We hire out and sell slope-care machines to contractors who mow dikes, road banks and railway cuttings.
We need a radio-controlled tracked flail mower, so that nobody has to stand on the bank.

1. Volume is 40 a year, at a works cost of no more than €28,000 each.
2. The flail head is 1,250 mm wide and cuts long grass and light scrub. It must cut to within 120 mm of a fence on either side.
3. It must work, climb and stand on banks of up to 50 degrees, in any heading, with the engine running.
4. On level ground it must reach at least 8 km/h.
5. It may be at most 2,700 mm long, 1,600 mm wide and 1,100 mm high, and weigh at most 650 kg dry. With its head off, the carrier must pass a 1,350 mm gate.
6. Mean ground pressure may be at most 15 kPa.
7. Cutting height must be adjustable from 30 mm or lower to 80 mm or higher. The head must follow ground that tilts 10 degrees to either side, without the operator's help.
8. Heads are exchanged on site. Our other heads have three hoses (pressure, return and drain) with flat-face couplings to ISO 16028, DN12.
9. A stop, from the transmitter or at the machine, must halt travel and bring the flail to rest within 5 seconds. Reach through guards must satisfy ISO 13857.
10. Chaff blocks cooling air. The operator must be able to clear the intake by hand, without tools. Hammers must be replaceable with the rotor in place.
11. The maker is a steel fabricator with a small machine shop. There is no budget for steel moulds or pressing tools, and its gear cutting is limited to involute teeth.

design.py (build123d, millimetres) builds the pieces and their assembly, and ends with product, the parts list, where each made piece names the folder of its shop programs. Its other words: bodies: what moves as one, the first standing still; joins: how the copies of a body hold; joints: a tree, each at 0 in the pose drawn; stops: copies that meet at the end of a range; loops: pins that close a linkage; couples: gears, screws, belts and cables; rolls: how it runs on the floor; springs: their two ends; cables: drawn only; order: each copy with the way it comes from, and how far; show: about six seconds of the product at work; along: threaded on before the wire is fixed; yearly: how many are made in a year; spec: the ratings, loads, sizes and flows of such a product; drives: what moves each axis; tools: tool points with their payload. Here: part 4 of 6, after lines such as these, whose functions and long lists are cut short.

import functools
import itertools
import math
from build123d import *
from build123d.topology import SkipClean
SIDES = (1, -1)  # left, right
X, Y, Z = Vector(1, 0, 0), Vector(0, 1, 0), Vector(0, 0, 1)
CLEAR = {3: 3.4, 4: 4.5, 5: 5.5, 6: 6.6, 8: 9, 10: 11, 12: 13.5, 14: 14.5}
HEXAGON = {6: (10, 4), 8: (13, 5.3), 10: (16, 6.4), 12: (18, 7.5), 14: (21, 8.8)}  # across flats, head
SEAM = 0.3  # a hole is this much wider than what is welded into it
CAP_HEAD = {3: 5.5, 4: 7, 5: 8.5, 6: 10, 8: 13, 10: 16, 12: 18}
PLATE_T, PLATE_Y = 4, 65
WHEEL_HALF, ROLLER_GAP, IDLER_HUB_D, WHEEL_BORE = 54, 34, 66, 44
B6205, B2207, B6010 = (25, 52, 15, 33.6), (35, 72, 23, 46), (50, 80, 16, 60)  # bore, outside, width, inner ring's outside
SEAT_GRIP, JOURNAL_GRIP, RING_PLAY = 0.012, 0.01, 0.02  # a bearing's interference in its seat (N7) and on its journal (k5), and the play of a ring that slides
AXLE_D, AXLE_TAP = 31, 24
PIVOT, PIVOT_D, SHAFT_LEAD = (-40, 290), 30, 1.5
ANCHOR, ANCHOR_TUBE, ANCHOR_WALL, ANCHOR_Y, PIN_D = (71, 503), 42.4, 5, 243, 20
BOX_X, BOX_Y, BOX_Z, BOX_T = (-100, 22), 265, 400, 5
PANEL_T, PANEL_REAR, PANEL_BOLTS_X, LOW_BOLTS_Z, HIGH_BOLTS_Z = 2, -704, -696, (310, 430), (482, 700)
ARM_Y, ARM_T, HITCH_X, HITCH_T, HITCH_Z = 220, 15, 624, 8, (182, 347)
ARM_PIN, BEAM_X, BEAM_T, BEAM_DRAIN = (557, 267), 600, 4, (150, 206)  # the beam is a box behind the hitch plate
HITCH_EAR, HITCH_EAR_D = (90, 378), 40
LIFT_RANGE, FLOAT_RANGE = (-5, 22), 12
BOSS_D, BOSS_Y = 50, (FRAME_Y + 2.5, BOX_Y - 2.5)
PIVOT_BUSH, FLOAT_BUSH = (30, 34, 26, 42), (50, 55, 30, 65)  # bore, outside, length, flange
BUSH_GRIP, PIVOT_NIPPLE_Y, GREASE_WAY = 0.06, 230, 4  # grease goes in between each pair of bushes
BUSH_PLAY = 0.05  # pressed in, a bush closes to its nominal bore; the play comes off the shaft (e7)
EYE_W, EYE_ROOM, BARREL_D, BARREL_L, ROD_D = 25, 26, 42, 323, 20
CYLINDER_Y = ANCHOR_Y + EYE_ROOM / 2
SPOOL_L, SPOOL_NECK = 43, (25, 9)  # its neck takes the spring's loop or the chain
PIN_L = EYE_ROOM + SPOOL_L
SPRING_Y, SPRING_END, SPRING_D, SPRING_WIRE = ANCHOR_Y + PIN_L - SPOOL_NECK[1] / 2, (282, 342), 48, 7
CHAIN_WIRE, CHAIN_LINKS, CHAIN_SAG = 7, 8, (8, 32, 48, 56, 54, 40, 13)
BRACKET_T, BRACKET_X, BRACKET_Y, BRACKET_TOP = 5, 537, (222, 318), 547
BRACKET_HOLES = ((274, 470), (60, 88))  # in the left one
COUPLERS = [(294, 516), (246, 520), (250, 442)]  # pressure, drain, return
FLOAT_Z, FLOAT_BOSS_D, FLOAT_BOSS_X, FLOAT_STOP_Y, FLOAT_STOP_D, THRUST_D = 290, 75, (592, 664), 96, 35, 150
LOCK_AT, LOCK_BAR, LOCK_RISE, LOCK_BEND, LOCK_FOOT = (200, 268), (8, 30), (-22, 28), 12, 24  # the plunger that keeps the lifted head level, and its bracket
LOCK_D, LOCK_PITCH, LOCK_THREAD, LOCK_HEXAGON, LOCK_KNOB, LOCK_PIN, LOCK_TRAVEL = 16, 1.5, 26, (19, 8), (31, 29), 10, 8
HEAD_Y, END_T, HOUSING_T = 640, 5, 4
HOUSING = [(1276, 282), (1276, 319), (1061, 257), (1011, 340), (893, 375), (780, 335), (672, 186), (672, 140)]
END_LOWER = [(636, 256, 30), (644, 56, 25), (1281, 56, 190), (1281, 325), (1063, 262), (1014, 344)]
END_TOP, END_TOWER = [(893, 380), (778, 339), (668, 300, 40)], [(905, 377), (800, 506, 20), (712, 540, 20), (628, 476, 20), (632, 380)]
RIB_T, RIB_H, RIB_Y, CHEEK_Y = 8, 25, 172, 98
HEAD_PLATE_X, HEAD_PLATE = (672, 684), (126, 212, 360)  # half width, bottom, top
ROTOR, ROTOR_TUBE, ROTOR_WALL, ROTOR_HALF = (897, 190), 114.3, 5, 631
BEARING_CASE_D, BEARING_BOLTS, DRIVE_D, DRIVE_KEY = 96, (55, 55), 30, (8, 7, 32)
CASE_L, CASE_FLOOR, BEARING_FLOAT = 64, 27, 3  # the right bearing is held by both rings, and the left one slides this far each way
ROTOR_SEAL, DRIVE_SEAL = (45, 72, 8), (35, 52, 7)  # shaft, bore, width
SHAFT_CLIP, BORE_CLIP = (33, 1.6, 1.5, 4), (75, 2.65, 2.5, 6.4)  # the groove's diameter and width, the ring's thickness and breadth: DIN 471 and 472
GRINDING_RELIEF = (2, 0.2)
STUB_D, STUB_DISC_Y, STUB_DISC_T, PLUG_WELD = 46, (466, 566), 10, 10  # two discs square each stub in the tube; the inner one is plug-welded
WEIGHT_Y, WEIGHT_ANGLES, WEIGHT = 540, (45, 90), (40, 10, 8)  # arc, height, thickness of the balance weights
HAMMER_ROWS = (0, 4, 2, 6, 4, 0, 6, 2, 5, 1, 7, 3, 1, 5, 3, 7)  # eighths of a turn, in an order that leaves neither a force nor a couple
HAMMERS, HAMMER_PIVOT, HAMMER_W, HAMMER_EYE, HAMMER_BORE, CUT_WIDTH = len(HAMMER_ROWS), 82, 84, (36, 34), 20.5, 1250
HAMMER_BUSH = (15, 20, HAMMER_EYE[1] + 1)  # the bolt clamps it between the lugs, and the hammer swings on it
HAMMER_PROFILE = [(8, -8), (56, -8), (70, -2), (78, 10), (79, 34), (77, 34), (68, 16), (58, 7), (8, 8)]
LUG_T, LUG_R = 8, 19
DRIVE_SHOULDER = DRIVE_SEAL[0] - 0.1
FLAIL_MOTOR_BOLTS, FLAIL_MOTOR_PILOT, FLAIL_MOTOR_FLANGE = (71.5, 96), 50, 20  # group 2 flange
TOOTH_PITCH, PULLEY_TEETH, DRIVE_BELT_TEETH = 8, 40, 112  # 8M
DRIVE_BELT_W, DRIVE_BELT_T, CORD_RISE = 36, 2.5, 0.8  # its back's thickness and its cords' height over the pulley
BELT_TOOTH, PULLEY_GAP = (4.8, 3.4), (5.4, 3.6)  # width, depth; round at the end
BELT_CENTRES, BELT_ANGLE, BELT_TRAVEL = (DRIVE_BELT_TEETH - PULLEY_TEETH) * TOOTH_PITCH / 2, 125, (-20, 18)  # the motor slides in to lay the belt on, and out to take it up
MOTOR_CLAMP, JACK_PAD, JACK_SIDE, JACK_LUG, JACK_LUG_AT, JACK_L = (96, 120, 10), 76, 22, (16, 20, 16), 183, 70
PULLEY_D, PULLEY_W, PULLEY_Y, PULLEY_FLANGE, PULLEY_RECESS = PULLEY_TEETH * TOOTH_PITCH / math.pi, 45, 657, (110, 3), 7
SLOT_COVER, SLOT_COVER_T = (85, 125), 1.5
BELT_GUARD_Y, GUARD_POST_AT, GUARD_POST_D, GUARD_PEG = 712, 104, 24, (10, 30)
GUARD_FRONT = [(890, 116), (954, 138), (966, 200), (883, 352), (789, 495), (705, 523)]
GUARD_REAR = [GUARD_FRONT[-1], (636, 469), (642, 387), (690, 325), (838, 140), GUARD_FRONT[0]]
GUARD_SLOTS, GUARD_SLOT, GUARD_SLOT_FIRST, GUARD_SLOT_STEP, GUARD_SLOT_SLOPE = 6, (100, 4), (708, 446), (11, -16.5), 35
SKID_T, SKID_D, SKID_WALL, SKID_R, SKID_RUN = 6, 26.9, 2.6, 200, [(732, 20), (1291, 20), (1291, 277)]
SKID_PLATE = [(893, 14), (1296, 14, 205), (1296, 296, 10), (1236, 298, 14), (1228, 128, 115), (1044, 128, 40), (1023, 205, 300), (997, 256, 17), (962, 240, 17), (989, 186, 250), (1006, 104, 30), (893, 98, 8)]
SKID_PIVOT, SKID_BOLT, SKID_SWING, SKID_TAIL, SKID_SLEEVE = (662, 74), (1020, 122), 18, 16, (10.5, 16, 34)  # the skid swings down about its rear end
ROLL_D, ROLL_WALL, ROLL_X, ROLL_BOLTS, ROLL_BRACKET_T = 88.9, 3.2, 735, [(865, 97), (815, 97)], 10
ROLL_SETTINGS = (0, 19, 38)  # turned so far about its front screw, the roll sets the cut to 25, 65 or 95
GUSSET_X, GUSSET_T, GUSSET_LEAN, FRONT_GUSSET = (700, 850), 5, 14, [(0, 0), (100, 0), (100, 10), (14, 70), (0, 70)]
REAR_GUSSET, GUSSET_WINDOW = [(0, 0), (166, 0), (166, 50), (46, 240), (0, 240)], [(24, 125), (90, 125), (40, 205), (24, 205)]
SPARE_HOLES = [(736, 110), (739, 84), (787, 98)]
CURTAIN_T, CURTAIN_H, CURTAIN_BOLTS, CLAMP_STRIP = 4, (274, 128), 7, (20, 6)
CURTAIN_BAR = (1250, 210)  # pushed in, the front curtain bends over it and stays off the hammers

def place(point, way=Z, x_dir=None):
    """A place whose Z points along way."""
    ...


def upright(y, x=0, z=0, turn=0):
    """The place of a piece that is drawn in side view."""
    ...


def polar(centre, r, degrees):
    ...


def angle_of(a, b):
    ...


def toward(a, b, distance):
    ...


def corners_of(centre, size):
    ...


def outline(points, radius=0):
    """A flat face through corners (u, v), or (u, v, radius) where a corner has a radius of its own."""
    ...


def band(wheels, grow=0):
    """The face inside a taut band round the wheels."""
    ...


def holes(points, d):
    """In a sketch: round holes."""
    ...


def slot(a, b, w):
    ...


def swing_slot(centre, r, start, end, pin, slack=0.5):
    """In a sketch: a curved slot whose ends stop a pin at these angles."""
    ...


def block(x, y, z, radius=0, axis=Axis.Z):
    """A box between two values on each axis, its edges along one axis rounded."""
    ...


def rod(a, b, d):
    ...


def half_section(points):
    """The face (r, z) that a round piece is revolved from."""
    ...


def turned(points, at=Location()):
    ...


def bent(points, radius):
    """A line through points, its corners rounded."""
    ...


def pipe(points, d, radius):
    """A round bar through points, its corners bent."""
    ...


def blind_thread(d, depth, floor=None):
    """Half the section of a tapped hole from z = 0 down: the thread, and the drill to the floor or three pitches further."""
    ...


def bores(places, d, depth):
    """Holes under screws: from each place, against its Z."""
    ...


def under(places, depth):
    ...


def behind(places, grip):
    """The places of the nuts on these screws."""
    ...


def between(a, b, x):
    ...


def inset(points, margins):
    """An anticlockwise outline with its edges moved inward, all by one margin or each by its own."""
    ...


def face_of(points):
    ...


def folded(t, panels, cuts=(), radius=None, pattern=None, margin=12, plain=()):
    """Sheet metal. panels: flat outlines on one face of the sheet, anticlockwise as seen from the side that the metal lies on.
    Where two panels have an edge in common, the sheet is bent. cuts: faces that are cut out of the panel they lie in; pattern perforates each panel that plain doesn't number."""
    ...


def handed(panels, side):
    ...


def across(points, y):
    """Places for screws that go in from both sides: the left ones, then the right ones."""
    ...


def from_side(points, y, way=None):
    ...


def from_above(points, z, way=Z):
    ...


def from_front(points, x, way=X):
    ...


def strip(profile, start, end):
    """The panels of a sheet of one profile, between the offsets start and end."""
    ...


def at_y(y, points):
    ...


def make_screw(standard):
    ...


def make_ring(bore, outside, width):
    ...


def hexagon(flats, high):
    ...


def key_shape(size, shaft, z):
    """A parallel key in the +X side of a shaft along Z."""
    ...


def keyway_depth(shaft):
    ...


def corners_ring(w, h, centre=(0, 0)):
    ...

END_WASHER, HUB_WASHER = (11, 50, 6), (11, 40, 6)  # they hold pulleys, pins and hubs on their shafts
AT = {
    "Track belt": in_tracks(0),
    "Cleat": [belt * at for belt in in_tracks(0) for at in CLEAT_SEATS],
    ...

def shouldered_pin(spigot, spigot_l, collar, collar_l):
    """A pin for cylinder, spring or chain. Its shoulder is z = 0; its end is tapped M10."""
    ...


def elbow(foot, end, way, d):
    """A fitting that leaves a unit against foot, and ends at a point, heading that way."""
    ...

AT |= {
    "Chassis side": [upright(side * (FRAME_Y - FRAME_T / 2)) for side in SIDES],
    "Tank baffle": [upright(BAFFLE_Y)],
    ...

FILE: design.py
def bush_seat(outside, bush, length):
    """A boss with a bore for a flanged bush at each end."""
    with BuildPart() as boss:
        Cylinder(outside / 2, length, align=(Align.CENTER, Align.CENTER, Align.MIN))
        Hole(bush[1] / 2)
        chamfer(boss.edges().filter_by(GeomType.CIRCLE), 0.8)
    return boss.part


PIVOT_NIPPLE = place((BOSS_D / 2, 0, PIVOT_NIPPLE_Y - BOSS_Y[0]), X)


def make_pivot_boss():
    with BuildPart() as boss:
        add(bush_seat(BOSS_D, PIVOT_BUSH, BOSS_Y[1] - BOSS_Y[0]))
        add(bores([PIVOT_NIPPLE], 6, BOSS_D / 2), mode=Mode.SUBTRACT)
    return boss.part


def make_float_boss():
    return bush_seat(FLOAT_BOSS_D, FLOAT_BUSH, FLOAT_BOSS_X[1] - FLOAT_BOSS_X[0])


def make_bush(size):
    """Flanged bronze bush; the flange stands on z = 0."""
    bore, outside, length, flange, t = size[0] / 2 + 0.03, (size[1] + BUSH_GRIP) / 2, size[2], size[3] / 2, (size[1] - size[0]) / 2
    with BuildPart() as bush:
        revolve(half_section([(bore, t), (bore, t - length), (outside, t - length), (outside, 0), (flange, 0), (flange, t)]), Axis.Z)
    return bush.part


def tapped_bar(d, half, thread, depth):
    """A length of bright bar, tapped at both ends."""
    upper = [(d / 2, half - SHAFT_LEAD), (d / 2 - SHAFT_LEAD, half), *((r, half + z) for r, z in blind_thread(thread, depth))]
    with BuildPart() as bar:
        revolve(half_section(upper + [(r, -z) for r, z in reversed(upper)]), Axis.Z)
    return bar.part


def make_pivot_shaft():
    return tapped_bar(PIVOT_D - BUSH_PLAY, BOX_Y + BOX_T, 10, 24)


def make_hitch_beam():
    """A channel that closes the hitch plate to a box, and holds the rear end of the float boss."""
    low, top, half = HITCH_Z[0] + BEAM_T, HITCH_Z[1] - BEAM_T, ARM_Y - ARM_T
    with BuildPart() as beam:
        add(folded(BEAM_T, strip(at_y(0, [(HITCH_X, top), (BEAM_X, top), (BEAM_X, low), (HITCH_X, low)]), Y * half, -Y * half), radius=BEAM_T))
        add(bores(from_front([(0, FLOAT_Z)], BEAM_X), FLOAT_BOSS_D + SEAM, BEAM_T), mode=Mode.SUBTRACT)
        add(bores(from_front([(side * BEAM_DRAIN[0], BEAM_DRAIN[1]) for side in SIDES], BEAM_X), 12, BEAM_T), mode=Mode.SUBTRACT)
    return beam.part


def make_hitch_plate():
    """Seen from the front. The curved slots end the head's float, and the lock's pin enters the small hole."""
    ears = [(side * HITCH_EAR[0], HITCH_EAR[1] - FLOAT_Z) for side in SIDES]
    with BuildPart() as plate:
        with BuildSketch():
            add(outline(corners_ring(2 * ARM_Y, HITCH_Z[1] - HITCH_Z[0], (0, sum(HITCH_Z) / 2 - FLOAT_Z)), 4))
            add([slot(ear, (ear[0], 0), HITCH_EAR_D) for ear in ears])
            add(holes([(0, 0)], FLOAT_BOSS_D + SEAM) + holes(ears, 14) + holes([(LOCK_AT[0], LOCK_AT[1] - FLOAT_Z)], LOCK_PIN + 0.5), mode=Mode.SUBTRACT)
            for middle in (0, 180):
                swing_slot((0, 0), FLOAT_STOP_Y, middle - FLOAT_RANGE, middle + FLOAT_RANGE, FLOAT_STOP_D)
        extrude(amount=HITCH_T)
    return plate.part


def make_arm_pin():
    return shouldered_pin(PIN_D, ARM_T, 36, ANCHOR_Y - ARM_Y)


COUPLER_PLACES = from_front([(-y, z) for y, z in COUPLERS], BRACKET_X + BRACKET_T)


def hose_bracket(side):
    (inner, outer), z = BRACKET_Y, HITCH_Z[1]
    wall = [Vector(BRACKET_X, y, h) for y, h in ((inner, z), (outer, z), (outer, BRACKET_TOP - 14), (outer - 14, BRACKET_TOP), (inner + 10, BRACKET_TOP), (inner, BRACKET_TOP - 10))]
    foot = [wall[1], wall[0], (BRACKET_X + 22, inner - 22, z), (HITCH_X + HITCH_T - 4, inner - 60, z), (HITCH_X + HITCH_T - 4, inner + 10, z), (BRACKET_X + 30, outer, z)]
    with BuildPart() as bracket:
        add(folded(BRACKET_T, handed([wall, foot], side)))
        add(bores(COUPLER_PLACES, 22.4, BRACKET_T) if side < 0 else bores(from_front(corners_of(*BRACKET_HOLES), BRACKET_X + BRACKET_T), CLEAR[6], BRACKET_T), mode=Mode.SUBTRACT)
    return bracket.part


def make_left_hose_bracket():
    return hose_bracket(1)


def make_right_hose_bracket():
    return hose_bracket(-1)


COUPLER_L = (52, 96)  # behind and ahead of the bracket


def make_quick_coupling():
    """Flat-face coupling with its nipple in, on a bulkhead union."""
    with BuildPart() as coupling:
        revolve(half_section([(0, -COUPLER_L[0]), (9, -COUPLER_L[0]), (9, -30), (11, -30), (11, 0), (15, 0), (15, 12), (19, 12), (19, 22), (20.5, 22), (20.5, 52), (16, 54), (16, 62),
                              (12, 64), (12, COUPLER_L[1]), (0, COUPLER_L[1])]), Axis.Z)
        for low, high, flats in ((0, 10, 32), (64, 78, 30)):
            with BuildSketch(Plane.XY.offset(low)):
                RegularPolygon(flats / 2, 6, major_radius=False)
            extrude(amount=high - low)
    return coupling.part


def make_bulkhead_nut():
    with BuildPart() as nut:
        with BuildSketch():
            RegularPolygon(15, 6, major_radius=False)
            Circle(11, mode=Mode.SUBTRACT)
        extrude(amount=8)
    return nut.part


CYLINDER_L = math.dist(ANCHOR, ARM_PIN)
CYLINDER_WAY = (at_y(0, [ARM_PIN])[0] - at_y(0, [ANCHOR])[0]).normalized()
CYLINDERS = [place((ANCHOR[0], side * CYLINDER_Y, ANCHOR[1]), CYLINDER_WAY, Y) for side in SIDES]  # Z toward the rod, X along the pins
PISTON_AT, STROKE, PISTON_ROOM = 165, 115, 24  # the stroke's ends are the lift's stops
CYLINDER_PORTS = [Vector(0, -32, 38), Vector(0, -46, BARREL_L - 72)]  # elbows that point to the rear


def cylinder_eye(z, neck):
    return (rod((-EYE_W / 2, 0, z), (EYE_W / 2, 0, z), 38) + block((-9, 9), (-13, 13), (z, z + neck))) - rod((-EYE_W, 0, z), (EYE_W, 0, z), PIN_D + 0.1)


def make_cylinder_barrel():
    r, head = BARREL_D / 2, PISTON_AT + 26 + PISTON_ROOM
    with BuildPart() as barrel:
        revolve(half_section([(0, 24), (r - 2, 24), (r, 26), (r, BARREL_L - 16), (r + 1.5, BARREL_L - 16), (r + 1.5, BARREL_L), (ROD_D / 2 + 0.05, BARREL_L),
                              (ROD_D / 2 + 0.05, head), (16, head), (16, head - 26 - STROKE), (0, head - 26 - STROKE)]), Axis.Z)
        add([cylinder_eye(0, 26), *(elbow(Y * (-18 - p.Y), p, -Z, 14) for p in CYLINDER_PORTS)])
    return barrel.part


def make_cylinder_rod():
    with BuildPart() as piece:
        revolve(half_section([(0, PISTON_AT), (15.95, PISTON_AT), (15.95, PISTON_AT + 26), (ROD_D / 2, PISTON_AT + 26), (ROD_D / 2, CYLINDER_L - 80), (0, CYLINDER_L - 80)]), Axis.Z)
        add(cylinder_eye(CYLINDER_L, -88))
    return piece.part


SPRING_L = math.dist(ANCHOR, SPRING_END)
LOOP_R = (SPOOL_NECK[0] + SPRING_WIRE) / 2 + 0.2


def link(a, b, r, wire, turn=0):
    """A ring or a chain link whose inside reaches from a to b, in side view."""
    a, b = at_y(0, [a, b])
    path = slot((0, r - wire / 2), (0, (b - a).length - r + wire / 2), 2 * r).outer_wire()
    return place(a, b - a, Y) * Rot(0, 0, turn) * Rot(90, 90, 0) * Solid.sweep(Face(Wire.make_circle(wire / 2, Plane(path @ 0, z_dir=path % 0))), path)


def make_relief_spring():
    """Tension spring with a loop at each end, and its chain, whose spare end is hooked back."""
    r, start, end = SPRING_D / 2, 36, SPRING_L - 42
    coils = round((end - start) / 9)
    step = (end - start) / coils
    ribs = [p for k in range(coils) for p in ((r - 3, start + k * step), (r, start + (k + 0.3) * step), (r, start + (k + 0.7) * step))]
    top, foot = at_y(0, [ANCHOR, SPRING_END])
    run = math.dist(SPRING_END, ARM_PIN) - 34
    taut = [toward(SPRING_END, ARM_PIN, k * run / (CHAIN_LINKS - 1)) for k in range(CHAIN_LINKS)]
    spare = [(x, z - sag) for (x, z), sag in zip(taut[1:], CHAIN_SAG)]
    with BuildPart() as spring:
        add(turned([(0, start), *ribs, (r - 3, end), (0, end), (0, end - 6), (r - SPRING_WIRE, end - 6), (r - SPRING_WIRE, start + 6), (0, start + 6)], place(top, foot - top)))
        add([link(toward(ANCHOR, SPRING_END, SPRING_WIRE / 2 - LOOP_R), toward(ANCHOR, SPRING_END, start + 1), LOOP_R, SPRING_WIRE), link(toward(ANCHOR, SPRING_END, end - 1), SPRING_END, 14, SPRING_WIRE),
             link(taut[-1], toward(ARM_PIN, SPRING_END, CHAIN_WIRE / 2 - LOOP_R), LOOP_R, CHAIN_WIRE)])
        for points in (taut, spare):
            for k, (a, b) in enumerate(zip(points, points[1:])):
                add(link(toward(a, b, 0.7), toward(b, a, 0.7), 8.5, CHAIN_WIRE, 90 * (k % 2 == 0)))
    return spring.part


def make_thrust_ring():
    return make_ring(FLOAT_BOSS_D + 0.8, THRUST_D, HEAD_PLATE_X[0] - HITCH_X - HITCH_T - 1)


COLLAR_L, COLLAR_D, SPRING_PIN_D, FLOAT_END = 20, 70, 8, 2.8  # the last is a bush's flange and its play
COLLAR_X = FLOAT_BOSS_X[0] - FLOAT_END - COLLAR_L
ON_FLOAT = place((0, 0, FLOAT_Z), X)


def make_float_collar():
    with BuildPart() as collar:
        add(make_ring(FLOAT_BUSH[0] + 0.1, COLLAR_D, COLLAR_L))
        add(rod((0, -COLLAR_D, COLLAR_L / 2), (0, COLLAR_D, COLLAR_L / 2), SPRING_PIN_D), mode=Mode.SUBTRACT)
    return collar.part


def make_spring_pin():
    return make_ring(SPRING_PIN_D - 3, SPRING_PIN_D, COLLAR_D)


# ---- Flail head

def make_float_pin():
    r, shoulder, end = FLOAT_BUSH[0] / 2, FLOAT_BOSS_X[1] + FLOAT_END - COLLAR_X, HEAD_PLATE_X[1] - COLLAR_X
    journal, face, middle = r - BUSH_PLAY / 2, HEAD_PLATE_X[0] - COLLAR_X, sum(FLOAT_BOSS_X) / 2 - COLLAR_X
    with BuildPart() as pin:
        revolve(half_section([(0, 0), (journal - SHAFT_LEAD, 0), (journal, SHAFT_LEAD), (journal, shoulder), (r + 7, shoulder), (r + 7, face), (r, face), (r, end),
                              *((u, end + z) for u, z in blind_thread(6, 10, end - middle + GREASE_WAY / 2))]), Axis.Z)
        add([rod((0, -COLLAR_D, COLLAR_L / 2), (0, COLLAR_D, COLLAR_L / 2), SPRING_PIN_D), rod((0, 0, middle), (0, r, middle), GREASE_WAY)], mode=Mode.SUBTRACT)
    return pin.part


def make_stop_pin():
    with BuildPart() as pin:
        Cylinder(FLOAT_STOP_D / 2, HEAD_PLATE_X[1] - HITCH_X + 3, align=(Align.CENTER, Align.CENTER, Align.MIN))
    return pin.part


def make_head_plate():
    half, low, top = HEAD_PLATE
    with BuildPart() as plate:
        with BuildSketch():
            add(outline(corners_ring(2 * half, top - low, (0, (top + low) / 2 - FLOAT_Z)), 4))
            add(holes([(0, 0)], FLOAT_BUSH[0] + SEAM) + holes([(side * FLOAT_STOP_Y, 0) for side in SIDES], FLOAT_STOP_D + SEAM), mode=Mode.SUBTRACT)
        extrude(amount=HEAD_PLATE_X[1] - HEAD_PLATE_X[0])
    return plate.part


def over_housing(height):
    """The housing's profile from the lip's root to the rear, this far outside its inner face."""
    return inset(HOUSING, -height)[2:7]


def at_height(line, z):
    return between(line[0][::-1], line[1][::-1], z)[::-1]


LOCK_X = HITCH_X + HITCH_T + 1 + LOCK_THREAD
LOCK_SEAT = over_housing(HOUSING_T + LOCK_BAR[0] / 2)[3:5]
INTO_HOUSING = Vector(polar((0, 0), 1, angle_of(*LOCK_SEAT) + 90))
LOCK_KNEES = [(LOCK_X - LOCK_BAR[0] / 2, LOCK_AT[1] + rise) for rise in LOCK_RISE[::-1]]
LOCK_HEELS = [at_height(LOCK_SEAT, LOCK_KNEES[0][1]), tuple(Vector(LOCK_KNEES[1]) + INTO_HOUSING * (Vector(LOCK_SEAT[0]) - Vector(LOCK_KNEES[1])).dot(INTO_HOUSING))[:2]]
LOCK_TOES, LOCK_BOLTS = ([toward(heel, end, reach) for heel, end in zip(LOCK_HEELS, LOCK_SEAT)] for reach in (1.5 * LOCK_FOOT, LOCK_FOOT))
LOCK_PATH = [LOCK_TOES[0], LOCK_HEELS[0], *LOCK_KNEES, LOCK_HEELS[1], LOCK_TOES[1]]
LOCK_HOLES = [place(Vector(p) + INTO_HOUSING * (LOCK_BAR[0] / 2 + HOUSING_T), INTO_HOUSING) for p in LOCK_BOLTS]  # in side view, on the housing's inner face
LOCK_SCREWS = [upright(LOCK_AT[0]) * at for at in LOCK_HOLES]


def make_lock_bracket():
    start = Plane(Vector(LOCK_PATH[0]), x_dir=INTO_HOUSING, z_dir=Vector(LOCK_PATH[1]) - Vector(LOCK_PATH[0]))
    with BuildPart() as bracket:
        sweep(start * outline(corners_ring(*LOCK_BAR)), bent(LOCK_PATH, LOCK_BEND))
        add(bores(under(LOCK_HOLES, HOUSING_T), CLEAR[8], LOCK_BAR[0]) + bores([place((LOCK_X, LOCK_AT[1], 0), X)], LOCK_D, LOCK_BAR[0]), mode=Mode.SUBTRACT)
    return bracket.part


def make_lock_body():
    """Index plunger; the underside of its hexagon is z = 0."""
    with BuildPart() as body:
        Cylinder(LOCK_D / 2, LOCK_THREAD, align=(Align.CENTER, Align.CENTER, Align.MAX))
        add(hexagon(*LOCK_HEXAGON))
        Hole(0.3 * LOCK_PIN + 0.03)
        add(bores([Location()], LOCK_PIN + 0.06, LOCK_THREAD), mode=Mode.SUBTRACT)
    return body.part


def make_lock_plunger():
    """Pulled and turned a quarter, it stays out, and the head floats."""
    (knob, high), neck, r, tip = LOCK_KNOB, LOCK_HEXAGON[1], LOCK_PIN / 2, -LOCK_THREAD - LOCK_TRAVEL
    with BuildPart() as plunger:
        revolve(half_section([(0, tip), (r - 0.8, tip), (r, tip + 0.8), (r, -LOCK_TRAVEL), (0.6 * r, -LOCK_TRAVEL), (0.6 * r, neck), (0.3 * knob, neck), (0.3 * knob, neck + 0.3 * high),
                              (knob / 2, neck + 0.6 * high), (knob / 2, neck + 0.75 * high), (0.3 * knob, neck + high), (0, neck + high)]), Axis.Z)
    return plunger.part

CURTAIN_Y = [(k - (CURTAIN_BOLTS - 1) / 2) * 200 for k in range(CURTAIN_BOLTS)]
CURTAIN_LINES = [(HOUSING[0][0], HOUSING[0][1] + 12, X), (HOUSING[-1][0], HOUSING[-1][1] + 16, -X)]  # inside of the flange, height of the screws, outward
CURTAIN_SCREWS = [place(Vector(x, y, z) + out * HOUSING_T, out) for x, z, out in CURTAIN_LINES for y in CURTAIN_Y]


def make_housing():
    with BuildPart() as housing:
        add(folded(HOUSING_T, strip(at_y(0, HOUSING), Y * HEAD_Y, -Y * HEAD_Y)))
        add(bores(CURTAIN_SCREWS, CLEAR[6], HOUSING_T) + bores(LOCK_SCREWS, CLEAR[8], HOUSING_T), mode=Mode.SUBTRACT)
    return housing.part


def curtain(high):
    with BuildPart() as sheet:
        with BuildSketch():
            add(outline(corners_ring(2 * HEAD_Y - 16, high, (0, CLAMP_STRIP[0] / 2 - high / 2)), 3))
            add(holes([(y, 0) for y in CURTAIN_Y], 7), mode=Mode.SUBTRACT)
        extrude(amount=CURTAIN_T / 2, both=True)
    return sheet.part


def make_front_curtain():
    return curtain(CURTAIN_H[0])


def make_rear_curtain():
    return curtain(CURTAIN_H[1])


def make_curtain_bar():
    """Of the same tube as the skids."""
    return make_ring(SKID_D - 2 * SKID_WALL, SKID_D, 2 * HEAD_Y)


def make_curtain_strip():
    with BuildPart() as bar:
        Box(2 * HEAD_Y - 16, *CLAMP_STRIP)
        with Locations([(y, 0) for y in CURTAIN_Y]):
            Hole(6 / 2)
    return bar.part


BEARING_POINTS = corners_of(ROTOR, BEARING_BOLTS)
FLAIL_MOTOR, GUARD_POST = (polar(ROTOR, distance, BELT_ANGLE) for distance in (BELT_CENTRES, GUARD_POST_AT))
FLAIL_MOTOR_POINTS = corners_of(FLAIL_MOTOR, FLAIL_MOTOR_BOLTS)


def end_plate(top, cuts):
    with BuildPart() as plate:
        with BuildSketch():
            add(outline(END_LOWER + top))
            add(holes(BEARING_POINTS + ROLL_BOLTS + [SKID_PIVOT, SKID_BOLT] + SPARE_HOLES, CLEAR[10]) + cuts, mode=Mode.SUBTRACT)
        extrude(amount=END_T / 2, both=True)
    return plate.part


def make_left_end_plate():
    return end_plate(END_TOP, holes([ROTOR], 8))


def make_right_end_plate():
    """With the motor's tower, whose slots set the belt's tension; the rotor's shaft comes up through a slot"""
    slide = lambda p, w: slot(*(polar(p, travel, BELT_ANGLE) for travel in BELT_TRAVEL), w)
    return end_plate(END_TOWER, [slot(ROTOR, (ROTOR[0], 0), DRIVE_SHOULDER + 1.5), slide(FLAIL_MOTOR, FLAIL_MOTOR_PILOT + 1), *(slide(p, CLEAR[8]) for p in FLAIL_MOTOR_POINTS)])


def make_slot_cover():
    """Under the right bearing's screws. It shuts the shaft's slot inside the guard, so that no stone gets under the belt"""
    with BuildPart() as cover:
        with BuildSketch():
            with Locations((ROTOR[0], ROTOR[1] + (SLOT_COVER[0] - SLOT_COVER[1]) / 2)):
                RectangleRounded(*SLOT_COVER, 6)
            add(outline(inset(GUARD_FRONT + GUARD_REAR[1:-1], 2), 4), mode=Mode.INTERSECT)
            add(holes([ROTOR], DRIVE_SHOULDER + 2) + holes(BEARING_POINTS, CLEAR[10]), mode=Mode.SUBTRACT)
        extrude(amount=SLOT_COVER_T)
    return cover.part


def make_tower_flange():
    foot, *crown = inset([p[:2] for p in END_TOWER], HOUSING_T + 3)
    with BuildPart() as flange:
        add(folded(HOUSING_T, strip(at_y(0, [between(foot, crown[0], GUSSET_X[1] - HOUSING_T), *crown]), -Y * (HEAD_Y - 28), -Y * HEAD_Y)))
    return flange.part


def make_rear_gusset():
    with BuildPart() as plate:
        with BuildSketch():
            add(outline(REAR_GUSSET))
            add(outline(GUSSET_WINDOW, 6), mode=Mode.SUBTRACT)
        extrude(amount=-GUSSET_T)
    return plate.part


def make_front_gusset():
    with BuildPart() as plate:
        extrude(outline(FRONT_GUSSET), GUSSET_T, dir=Z)
    return plate.part


def rib(tail):
    seat, top = over_housing(HOUSING_T), over_housing(HOUSING_T + RIB_H)
    toe = between(seat[0], seat[1], seat[0][0] - 9)
    with BuildPart() as plate:
        extrude(outline([toe, polar(toe, RIB_H - 8, 30), between(top[0], top[1], top[0][0] - 22), *top[1:3], *tail, *seat[3:0:-1]]), RIB_T / 2, both=True)
    return plate.part


def make_rib():
    seat, top = over_housing(HOUSING_T), over_housing(HOUSING_T + RIB_H)
    return rib([top[3], between(top[3], top[4], 680), between(seat[3], seat[4], 690)])


def make_hitch_cheek():
    seat = over_housing(HOUSING_T)
    return rib([(790, 368), (HEAD_PLATE_X[1], HEAD_PLATE[2]), between(seat[3], seat[4], HEAD_PLATE_X[1])])


SKID_Y = HEAD_Y + END_T
SKID_PATH = [toward(SKID_PIVOT, SKID_RUN[0], -SKID_TAIL), *SKID_RUN]


def make_skid_plate():
    """Its slot is an arc about the skid's pivot."""
    start = angle_of(SKID_PIVOT, SKID_BOLT)
    with BuildPart() as plate:
        with BuildSketch():
            add(outline(SKID_PLATE))
            swing_slot(SKID_PIVOT, math.dist(SKID_PIVOT, SKID_BOLT), start, start + SKID_SWING, 10)
        extrude(amount=SKID_T / 2, both=True)
    return plate.part


def make_skid():
    with BuildPart() as skid:
        add(pipe(SKID_PATH, SKID_D, SKID_R))
        add([pipe(SKID_PATH, SKID_D - 2 * SKID_WALL, SKID_R), rod((*SKID_PIVOT, -SKID_D), (*SKID_PIVOT, SKID_D), SKID_SLEEVE[1] + SEAM)], mode=Mode.SUBTRACT)
    return skid.part


def make_skid_sleeve():
    return make_ring(*SKID_SLEEVE)


ROLL = (ROLL_X, ROLL_D / 2)
ROLL_END = HEAD_Y - ROLL_BRACKET_T
ROLL_HALF = ROLL_END - (PLATE_Y - WHEEL_HALF)
ROLL_PLUG_L, ROLL_STUB_L = 24, 40


def make_roll_bracket():
    settings = [polar(ROLL_BOLTS[0], math.dist(*ROLL_BOLTS), angle_of(*ROLL_BOLTS) - turn) for turn in ROLL_SETTINGS]
    with BuildPart() as plate:
        with BuildSketch():
            add(band([(*ROLL_BOLTS[0], 15), (*settings[-1], 15), (*ROLL, 24)]))
            add(holes([ROLL_BOLTS[0], *settings], 10) + holes([ROLL], CLEAR[12]), mode=Mode.SUBTRACT)
        extrude(amount=ROLL_BRACKET_T / 2, both=True)
    return plate.part


def make_ground_roll():
    return make_ring(ROLL_D - 2 * ROLL_WALL, ROLL_D, 2 * (ROLL_HALF - 4))


def make_roll_plug():
    """Its outer face is z = 0."""
    seat, r = (B6205[1] - SEAT_GRIP) / 2, ROLL_D / 2 - ROLL_WALL - SEAM / 2
    with BuildPart() as plug:
        revolve(half_section([(seat + 0.8, 0), (seat, -0.8), (seat, -B6205[2]), (WHEEL_BORE / 2, -B6205[2]), (WHEEL_BORE / 2, -ROLL_PLUG_L), (r - 1, -ROLL_PLUG_L), (r, 1 - ROLL_PLUG_L), (r, -4), (r + 2, -4), (r + 2, 0)]), Axis.Z)
    return plug.part


def make_roll_stub():
    """Its face against the bracket is z = 0; its shoulder holds the bearing's inner ring."""
    seat, shoulder = (B6205[0] + JOURNAL_GRIP) / 2, ROLL_HALF - ROLL_END
    with BuildPart() as pin:
        revolve(half_section([(0, -ROLL_STUB_L), (seat - 1, -ROLL_STUB_L), (seat, 1 - ROLL_STUB_L), (seat, shoulder), (AXLE_D / 2, shoulder), (AXLE_D / 2, 0), *blind_thread(12, AXLE_TAP)]), Axis.Z)
    return pin.part


def make_rotor_tube():
    with BuildPart() as tube:
        add(make_ring(ROTOR_TUBE - 2 * ROTOR_WALL, ROTOR_TUBE, 2 * ROTOR_HALF))
        add([rod(Z * z - way * ROTOR_TUBE, Z * z + way * ROTOR_TUBE, PLUG_WELD) for z in (ROTOR_HALF + side * STUB_DISC_Y[0] for side in SIDES) for way in (X, Y)], mode=Mode.SUBTRACT)
    return tube.part


def make_stub_disc():
    """Turned to the tube's bore as measured."""
    bore, r, half = STUB_D / 2 + 0.05, ROTOR_TUBE / 2 - ROTOR_WALL - 0.05, STUB_DISC_T / 2
    with BuildPart() as disc:
        revolve(half_section([(bore, 1 - half), (bore + 1, -half), (r - 1, -half), (r, 1 - half), (r, half - 1), (r - 1, half), (bore + 1, half), (bore, half - 1)]), Axis.Z)
    return disc.part


# The rotor is welded and straightened, and only then are its journals, seal lands and pulley seat ground, between centres in the stubs' tapped ends.
# Last, with its hammers on, it is balanced in two planes to grade G16 at 2800 rpm (1 kg mm a plane): a weight is cut to size and welded on near each end.
ROTOR_JOURNAL, SEAL_LAND = B2207[0] + JOURNAL_GRIP, HEAD_Y - CASE_L - 3
DRIVE_BEARING_Y = HEAD_Y - CASE_FLOOR - B2207[2]
IDLE_BEARING_Y = DRIVE_BEARING_Y - BEARING_FLOAT
JOURNAL_L = B2207[2] + SHAFT_CLIP[1] + 4


def relief(r, z):
    """Half the section of the undercut in which a ground seat runs out at its shoulder."""
    wide, deep = GRINDING_RELIEF
    return [(r - deep, z), (r - deep, z + wide), (r, z + wide)]


def stub(shoulder, end):
    """Half the section of a rotor's stub shaft; z is measured from the rotor's middle."""
    body, land, seat, foot, clip = STUB_D / 2, ROTOR_SEAL[0] / 2, ROTOR_JOURNAL / 2, STUB_DISC_Y[0] - STUB_DISC_T, shoulder + B2207[2]
    groove = [(seat, clip), (SHAFT_CLIP[0] / 2, clip), (SHAFT_CLIP[0] / 2, clip + SHAFT_CLIP[1]), (seat, clip + SHAFT_CLIP[1])]
    return half_section([(0, foot), (body - 1, foot), (body, foot + 1), (body, SEAL_LAND), (land, SEAL_LAND), (land, shoulder - 3), (land - 1, shoulder), *relief(seat, shoulder), *groove, (seat, shoulder + JOURNAL_L), *end])


def make_idle_stub():
    end = IDLE_BEARING_Y + JOURNAL_L + 1
    with BuildPart() as shaft:
        revolve(stub(IDLE_BEARING_Y, [(ROTOR_JOURNAL / 2 - 1, end), *((r, end + z) for r, z in blind_thread(10, 16))]), Axis.Z)
    return shaft.part


PULLEY_SEAT = PULLEY_W - PULLEY_RECESS
DRIVE_END, DRIVE_SEAT = PULLEY_Y + PULLEY_SEAT - 1, DRIVE_D - 0.02
DRIVE_KEY_Z = DRIVE_END - PULLEY_SEAT / 2


def make_drive_stub():
    """Drilled, so that grease from the pulley's screw comes out between bearing and seal."""
    r, neck, outlet = DRIVE_SEAT / 2, DRIVE_SHOULDER / 2, HEAD_Y - CASE_FLOOR + 12
    with BuildPart() as shaft:
        revolve(stub(DRIVE_BEARING_Y, [(neck, DRIVE_BEARING_Y + JOURNAL_L + 1), (neck, PULLEY_Y - 1.5), (neck - 0.5, PULLEY_Y), *relief(r, PULLEY_Y), (r, DRIVE_END - 1), (r - 1, DRIVE_END),
                                       *((u, DRIVE_END + z) for u, z in blind_thread(10, 24, DRIVE_END - outlet + GREASE_WAY / 2))]), Axis.Z)
        add([key_shape(DRIVE_KEY, DRIVE_D, DRIVE_KEY_Z), rod((0, 0, outlet), (0, neck, outlet), GREASE_WAY)], mode=Mode.SUBTRACT)
    return shaft.part


def make_grease_bolt():
    """Hollow, with a funnel nipple in its head; the gun's nozzle reaches it through the belt guard."""
    head = HEXAGON[10][1]
    with BuildPart() as bolt:
        add(make_screw("ISO4017 M10x25"))
        add(turned([(0, -25), (1.5, -25), (1.5, head - 2), (3.5, head), (0, head)]), mode=Mode.SUBTRACT)
    return bolt.part


def make_balance_weight():
    """About the rotor's axis, at its full size."""
    arc, high, t = WEIGHT
    with BuildPart() as weight:
        revolve(Rot(0, 0, -arc / 2) * half_section(corners_ring(high, t, ((ROTOR_TUBE + high) / 2, 0))), Axis.Z, arc)
    return weight.part


def make_bearing_case():
    """Its face on the end plate is z = 0; the room between that and the bearing holds grease."""
    bore, seat, r, clip = DRIVE_SEAL[1] / 2, (B2207[1] + RING_PLAY) / 2, BEARING_CASE_D / 2, -CASE_FLOOR - B2207[2]
    groove = [(seat, clip), (BORE_CLIP[0] / 2, clip), (BORE_CLIP[0] / 2, clip - BORE_CLIP[1]), (seat, clip - BORE_CLIP[1])]
    with BuildPart() as case:
        revolve(half_section([(bore + 0.5, 0), (bore, -1.5), (bore, -CASE_FLOOR), (seat, -CASE_FLOOR), *groove, (seat, 1.5 - CASE_L), (seat + 0.5, -CASE_L), (r - 1, -CASE_L), (r, 1 - CASE_L), (r, 0)]), Axis.Z)
        add([turned([(0, 0), *blind_thread(10, 14)], Pos(*p)) for p in corners_of((0, 0), BEARING_BOLTS)], mode=Mode.SUBTRACT)
    return case.part


def make_grease_nipple():
    with BuildPart() as nipple:
        revolve(half_section([(0, -END_T), (4, -END_T), (4, 0), (10, 0), (10, 5), (4, 7), (2.5, 10), (3.3, 13), (2, 15), (0, 15)]), Axis.Z)
    return nipple.part


def make_hammer_lug():
    """About its bolt; X points away from the rotor."""
    with BuildPart() as lug:
        with BuildSketch():
            add(band([(0, 0, LUG_R), (-42, 0, LUG_R + 8)]))
            add(holes([(0, 0)], CLEAR[14]) + holes([(-HAMMER_PIVOT, 0)], ROTOR_TUBE), mode=Mode.SUBTRACT)
        extrude(amount=LUG_T / 2, both=True)
    return lug.part


def hammer_body():
    """The casting: X points away from the rotor, Y the way it cuts."""
    neck, wide = HAMMER_EYE[1] / 2 - 6, HAMMER_W / 2
    plan = [(0, -neck), (26, -neck), (58, -wide), (90, -wide), (90, wide), (58, wide), (26, neck), (0, neck)]
    with BuildPart() as hammer:
        extrude(outline(HAMMER_PROFILE), wide, both=True)
        extrude(face_of(at_y(0, plan)), 40, both=True, mode=Mode.INTERSECT)
        Cylinder(HAMMER_EYE[0] / 2, HAMMER_EYE[1])
        fillet([e for e in hammer.edges() if abs(math.hypot(*tuple(e @ 0.5)[:2]) - HAMMER_EYE[0] / 2) < 0.01 and (e @ 0.5).X > 0 and max(abs((e @ end).Z) for end in (0, 1)) < neck + 0.01], 2)
    return hammer.part


def make_hammer():
    with BuildPart() as hammer:
        add(hammer_body())
        Hole(HAMMER_BORE / 2)
    return hammer.part


def make_hammer_bush():
    return make_ring(*HAMMER_BUSH)


PULLEY_R = PULLEY_D / 2 - CORD_RISE


def tooth(size):
    """In a sketch: a belt's tooth, or its gap in a pulley; it points along -X from the origin."""
    width, depth = size
    return slot((0, 0), (width / 2 - depth, 0), width)


def make_pulley():
    """A stock 8M pulley, which its supplier bores, recesses and keys to order"""
    rim, lip, bore = PULLEY_FLANGE[0] / 2, PULLEY_FLANGE[1], DRIVE_D / 2
    with BuildPart() as pulley:
        revolve(half_section([(bore + 1, 0), (rim, 0), (rim, lip / 2), (PULLEY_R, lip), (PULLEY_R, PULLEY_W - lip), (rim, PULLEY_W - lip / 2), (rim, PULLEY_W),
                              (36, PULLEY_W), (36, PULLEY_SEAT), (bore, PULLEY_SEAT), (bore, 1)]), Axis.Z)
        with BuildSketch(Plane.XY.offset(lip)):
            with PolarLocations(PULLEY_R, PULLEY_TEETH, start_angle=BELT_ANGLE + 90):
                add(tooth(PULLEY_GAP))
        extrude(amount=PULLEY_W - 2 * lip, mode=Mode.SUBTRACT)
        Box(keyway_depth(DRIVE_D), DRIVE_KEY[0], 2 * PULLEY_W, align=(Align.MIN, Align.CENTER, Align.CENTER), mode=Mode.SUBTRACT)
    return pulley.part


def make_drive_belt():
    """It doesn't slip: the flail valve's relief limits its pull"""
    wheels = [(*centre, PULLEY_R) for centre in (ROTOR, FLAIL_MOTOR)]
    with BuildPart() as belt:
        with BuildSketch():
            add(band(wheels, DRIVE_BELT_T))
            add(band(wheels), mode=Mode.SUBTRACT)
            for centre, start in zip((ROTOR, FLAIL_MOTOR), (BELT_ANGLE + 90, BELT_ANGLE - 90)):
                seat = Pos(*centre) * Rot(0, 0, start)
                wrap = [seat * Rot(0, 0, k * 360 / PULLEY_TEETH) * Pos(PULLEY_R, 0) for k in range(PULLEY_TEETH // 2)]
                span = [seat * Pos(PULLEY_R, -(k + 1) * TOOTH_PITCH) for k in range((DRIVE_BELT_TEETH - PULLEY_TEETH) // 2)]
                add([at * tooth(BELT_TOOTH) for at in wrap + span])
        extrude(amount=DRIVE_BELT_W / 2, both=True)
    return belt.part


FLAIL_MOTOR_HOLES = corners_of((0, 0), FLAIL_MOTOR_BOLTS)
FLAIL_PORTS = [(28, 108, -78), (72, 0, -78), (60, 26, -138)]  # where its three fittings end, pointing forward


def make_flail_motor():
    """Gear motor with an outrigger bearing. With its supply off, the brake valve in its cover stops the rotor in 4 seconds. Its flange's face is z = 0."""
    flange = -FLAIL_MOTOR_FLANGE
    with BuildPart() as motor:
        add([block((-46, 46), (-58, 58), (flange, 0), 10), block((-42, 42), (-52, 52), (-112, flange), 22), block((-44, 44), (-54, 54), (-152, -112), 10), rod((0, 0, 0), (0, 0, END_T - 0.5), FLAIL_MOTOR_PILOT)])
        add(bores(from_above(FLAIL_MOTOR_HOLES, 0), CLEAR[8], FLAIL_MOTOR_FLANGE) + bores(from_above(FLAIL_MOTOR_HOLES, flange), CAP_HEAD[8] + 4, 140), mode=Mode.SUBTRACT)
        add([pipe([(-8, 50, -78), (-8, 108, -78), FLAIL_PORTS[0]], 24, 20), rod((-8, 50, -78), (-8, 72, -78), 33), rod((40, 0, -78), FLAIL_PORTS[1], 28), rod((40, *FLAIL_PORTS[2][1:]), FLAIL_PORTS[2], 18)])
        add(rod((0, 0, -50), (0, 0, 10), DRIVE_SHOULDER + 0.1), mode=Mode.SUBTRACT)
    return motor.part


def make_motor_clamp():
    """The motor's screws go into it through the tower's slots, and the jack screw bears on its pad to tension the belt"""
    with BuildPart() as clamp:
        with BuildSketch():
            RectangleRounded(*MOTOR_CLAMP[:2], 10)
            add(Rot(0, 0, BELT_ANGLE) * outline([(0, -JACK_SIDE - 12), (0, 14), (-JACK_PAD, 14, 4), (-JACK_PAD, -JACK_SIDE - 12, 4)]))
            add(holes([(0, 0)], DRIVE_SHOULDER + 2) + holes(FLAIL_MOTOR_HOLES, 8), mode=Mode.SUBTRACT)
        extrude(amount=MOTOR_CLAMP[2])
    return clamp.part


def make_jack_lug():
    with BuildPart() as lug:
        Box(*JACK_LUG)
        Hole(8 / 2)
    return lug.part


def on_jack(distance):
    """A place on the jack screw's axis, this far from the rotor; Z points to the screw's head."""
    way = at_y(0, [polar((0, 0), 1, BELT_ANGLE)])[0]
    return place(at_y(-SKID_Y - JACK_LUG[0] / 2, [polar(ROTOR, JACK_SIDE, BELT_ANGLE - 90)])[0] + way * distance, -way, Y)


MOTOR_END = DRIVE_END - HEAD_Y


def make_flail_motor_shaft():
    r = DRIVE_SEAT / 2
    with BuildPart() as shaft:
        revolve(half_section([(0, -49.8), (DRIVE_SHOULDER / 2, -49.8), (DRIVE_SHOULDER / 2, PULLEY_Y - HEAD_Y), (r, PULLEY_Y - HEAD_Y), (r, MOTOR_END - 1), (r - 1, MOTOR_END), (5, MOTOR_END), (5, MOTOR_END - 24), (0, MOTOR_END - 24)]), Axis.Z)
        add(key_shape(DRIVE_KEY, DRIVE_D, DRIVE_KEY_Z - HEAD_Y), mode=Mode.SUBTRACT)
    return shaft.part


def make_guard_face():
    vents = [polar((GUARD_SLOT_FIRST[0] + k * GUARD_SLOT_STEP[0], GUARD_SLOT_FIRST[1] + k * GUARD_SLOT_STEP[1]), side * (GUARD_SLOT[0] - GUARD_SLOT[1]) / 2, GUARD_SLOT_SLOPE) for k in range(GUARD_SLOTS) for side in SIDES]
    with BuildPart() as face:
        with BuildSketch():
            add(outline(inset(GUARD_FRONT + GUARD_REAR[1:-1], -1), 4))
            add([*(slot(a, b, GUARD_SLOT[1]) for a, b in zip(vents[::2], vents[1::2])), *holes([GUARD_POST], CLEAR[10]), *holes([ROTOR], 11)], mode=Mode.SUBTRACT)
        extrude(amount=PANEL_T / 2, both=True)
    return face.part


def guard_rim(points):
    with BuildPart() as rim:
        add(folded(PANEL_T, strip(at_y(0, points), -Y * (SKID_Y + 1), -Y * BELT_GUARD_Y)))
    return rim.part


def make_guard_front_rim():
    return guard_rim(GUARD_FRONT)


def make_guard_rear_rim():
    return guard_rim(GUARD_REAR)


def make_guard_plug():
    """Shuts the grease gun's hole in the belt guard, whose outer face is z = 0."""
    r, t = 11 / 2, PANEL_T
    with BuildPart() as plug:
        revolve(half_section([(0, -t - 1.5), (r - 0.5, -t - 1.5), (r + 0.7, -t), (r, -t), (r, 0), (r + 3, 0), (r + 2, 1.5), (0, 1.5)]), Axis.Z)
    return plug.part


def make_guard_post():
    length = BELT_GUARD_Y - SKID_Y
    with BuildPart() as piece:
        revolve(half_section([(0, 0), (GUARD_POST_D / 2, 0), (GUARD_POST_D / 2, length), *((r, length + z) for r, z in blind_thread(10, 18))]), Axis.Z)
    return piece.part


def make_guard_peg():
    """Two of them, in corners of the belt guard, keep it from turning about its screw"""
    with BuildPart() as peg:
        Cylinder(GUARD_PEG[0] / 2, GUARD_PEG[1], align=(Align.CENTER, Align.CENTER, Align.MIN))
    return peg.part


GUARD_PEGS = inset(GUARD_FRONT + GUARD_REAR[1:-1], GUARD_PEG[0] / 2 + 0.5)[4::3][:2]
HAMMER_Y = [(k / (HAMMERS - 1) - 0.5) * (CUT_WIDTH - HAMMER_W) for k in range(HAMMERS)]
HAMMER_PLACES = [upright(y, *ROTOR, row * 45) * Pos(HAMMER_PIVOT, 0, 0) for row, y in zip(HAMMER_ROWS, HAMMER_Y)]
LUG_FACE = HAMMER_BUSH[2] / 2 + LUG_T
HAMMER_BOLTS = [at * Rot(180 * (y < 0), 0, 0) * Pos(0, 0, LUG_FACE) for at, y in zip(HAMMER_PLACES, HAMMER_Y)]  # heads inward, so that each comes out with the rotor in place
PULLEYS = [ROTOR, FLAIL_MOTOR]
REAR_SEAT, TOP_SEAT = over_housing(HOUSING_T)[3:5], over_housing(HOUSING_T)[2:4]
ROTOR_BEARINGS = from_side([ROTOR], IDLE_BEARING_Y) + from_side([ROTOR], -DRIVE_BEARING_Y)
PULLEY_SCREWS = from_side(PULLEYS, -PULLEY_Y - PULLEY_SEAT - END_WASHER[2])
AT |= {
    "Lift arm": [upright(side * (ARM_Y - ARM_T / 2)) for side in SIDES],
    "Pivot boss": across([PIVOT], BOSS_Y[0]),
    "Pivot bush": [place((PIVOT[0], side * y, PIVOT[1]), Y * side * way) for side in SIDES for y, way in zip(BOSS_Y, (-1, 1))],
    "Pivot nipple": [at * PIVOT_NIPPLE for at in across([PIVOT], BOSS_Y[0])],
    "Pivot shaft": [upright(0, *PIVOT)],
    "Hitch plate": [ON_FLOAT * Pos(0, 0, HITCH_X)],
    "Float boss": [ON_FLOAT * Pos(0, 0, FLOAT_BOSS_X[0])],
    "Float bush": [place((x, 0, FLOAT_Z), X * way) for x, way in zip(FLOAT_BOSS_X, (-1, 1))],
    "Arm pin": across([ARM_PIN], ANCHOR_Y),
    "Spool": across([ANCHOR], ANCHOR_Y + EYE_ROOM) + across([ARM_PIN], ANCHOR_Y + EYE_ROOM),
    "Pin washer": across([ANCHOR], ANCHOR_Y + PIN_L) + across([PIVOT], BOX_Y + BOX_T) + across([ARM_PIN], ANCHOR_Y + PIN_L),
    "Quick coupling": COUPLER_PLACES,
    "Bulkhead nut": behind(COUPLER_PLACES, BRACKET_T),
    "Cylinder barrel": CYLINDERS,
    "Cylinder rod": CYLINDERS,
    "Relief spring": [Pos(0, side * SPRING_Y, 0) for side in SIDES],
    "Thrust ring": [ON_FLOAT * Pos(0, 0, HITCH_X + HITCH_T + 0.5)],
    "Float collar": [ON_FLOAT * Pos(0, 0, COLLAR_X)],
    "Spring pin": [Pos(COLLAR_X + COLLAR_L / 2, 0, FLOAT_Z - COLLAR_D / 2)],
    "Float pin": [ON_FLOAT * Pos(0, 0, COLLAR_X)],
    "Float nipple": [place((HEAD_PLATE_X[1], 0, FLOAT_Z), X, Z)],
    "Stop pin": [ON_FLOAT * Pos(side * FLOAT_STOP_Y, 0, HITCH_X - 3) for side in SIDES],
    "Head plate": [ON_FLOAT * Pos(0, 0, HEAD_PLATE_X[0])],
    "Front curtain": [place(Vector(x, 0, z) - out * CURTAIN_T / 2, X) for x, z, out in CURTAIN_LINES[:1]],
    "Rear curtain": [place(Vector(x, 0, z) - out * CURTAIN_T / 2, X) for x, z, out in CURTAIN_LINES[1:]],
    "Curtain strip": [place(Vector(x, 0, z) - out * (CURTAIN_T + CLAMP_STRIP[1] / 2), X) for x, z, out in CURTAIN_LINES],
    "Curtain bar": from_side([CURTAIN_BAR], -HEAD_Y, Y),
    "Left end plate": [upright(HEAD_Y + END_T / 2)],
    "Right end plate": [upright(-HEAD_Y - END_T / 2)],
    "Rear gusset": [place(at_y(-HEAD_Y, [between(*REAR_SEAT, GUSSET_X[0])])[0], at_y(0, [polar((0, 0), 1, GUSSET_LEAN)])[0], Y)],
    "Front gusset": [place((GUSSET_X[1], -HEAD_Y, between(*TOP_SEAT, GUSSET_X[1] + GUSSET_T)[1]), X)],
    "Lock bracket": [upright(LOCK_AT[0])],
    "Lock body": from_front([LOCK_AT], LOCK_X),
    "Lock plunger": from_front([LOCK_AT], LOCK_X),
    "Rib": [upright(side * RIB_Y) for side in SIDES],
    "Hitch cheek": [upright(side * CHEEK_Y) for side in SIDES],
    "Skid plate": [upright(side * (SKID_Y + SKID_T / 2)) for side in SIDES],
    "Skid": [upright(side * (SKID_Y + SKID_T + SKID_D / 2)) for side in SIDES],
    "Skid sleeve": across([SKID_PIVOT], SKID_Y),
    "Skid washer": across([SKID_BOLT], SKID_Y + SKID_T),
    "Roll bracket": [upright(side * (HEAD_Y - ROLL_BRACKET_T / 2)) for side in SIDES],
    "Ground roll": from_side([ROLL], 4 - ROLL_HALF, Y),
    "Roll plug": across([ROLL], ROLL_HALF),
    "Roll stub": across([ROLL], ROLL_END),
    "Roll bearing inner ring": across([ROLL], ROLL_HALF - B6205[2]),
    "Roll bearing outer ring": across([ROLL], ROLL_HALF - B6205[2]),
    "Rotor tube": from_side([ROTOR], -ROTOR_HALF, Y),
    "Idle stub": from_side([ROTOR], 0, Y),
    "Drive stub": from_side([ROTOR], 0, -Y),
    "Stub disc": [upright(side * y, *ROTOR) for side in SIDES for y in STUB_DISC_Y],
    "Balance weight": [upright(side * WEIGHT_Y, *ROTOR, angle) for side, angle in zip(SIDES, WEIGHT_ANGLES)],
    "Rotor bearing inner ring": ROTOR_BEARINGS,
    "Rotor bearing outer ring": ROTOR_BEARINGS,
    "Shaft circlip": under(ROTOR_BEARINGS, -B2207[2]),
    "Bore circlip": behind(ROTOR_BEARINGS[1:], 0),
    "Rotor seal": behind(across([ROTOR], HEAD_Y - CASE_L), -ROTOR_SEAL[2]),  # its lip faces the dirt, and lets spent grease out
    "Drive seal": from_side([ROTOR], 1.5 - HEAD_Y, Y),
    "Grease bolt": PULLEY_SCREWS[:1],
    "Bearing case": across([ROTOR], HEAD_Y),
    "Grease nipple": from_side([ROTOR], SKID_Y),
    "Hammer lug": [at * Pos(0, 0, side * (LUG_FACE - LUG_T / 2)) for at in HAMMER_PLACES for side in SIDES],
    "Hammer": HAMMER_PLACES,
    "Hammer bush": under(HAMMER_PLACES, HAMMER_BUSH[2] / 2),
    "Pulley": from_side(PULLEYS, -PULLEY_Y),
    "Pulley key": from_side(PULLEYS, -DRIVE_KEY_Z),
    "Pulley washer": from_side(PULLEYS, -PULLEY_Y - PULLEY_SEAT),
    "Drive belt": [upright(-PULLEY_Y - PULLEY_W / 2)],
    "Slot cover": [upright(-SKID_Y)],
    "Flail motor": from_side([FLAIL_MOTOR], -HEAD_Y),
    "Flail motor shaft": from_side([FLAIL_MOTOR], -HEAD_Y),
    "Motor clamp": from_side([FLAIL_MOTOR], -SKID_Y),
    "Jack lug": [on_jack(JACK_LUG_AT)],
    "Guard face": [upright(-BELT_GUARD_Y - PANEL_T / 2)],
    "Guard plug": from_side([ROTOR], -BELT_GUARD_Y - PANEL_T),

    "Guard post": from_side([GUARD_POST], -SKID_Y),
    "Guard peg": from_side(GUARD_PEGS, -SKID_Y),
}
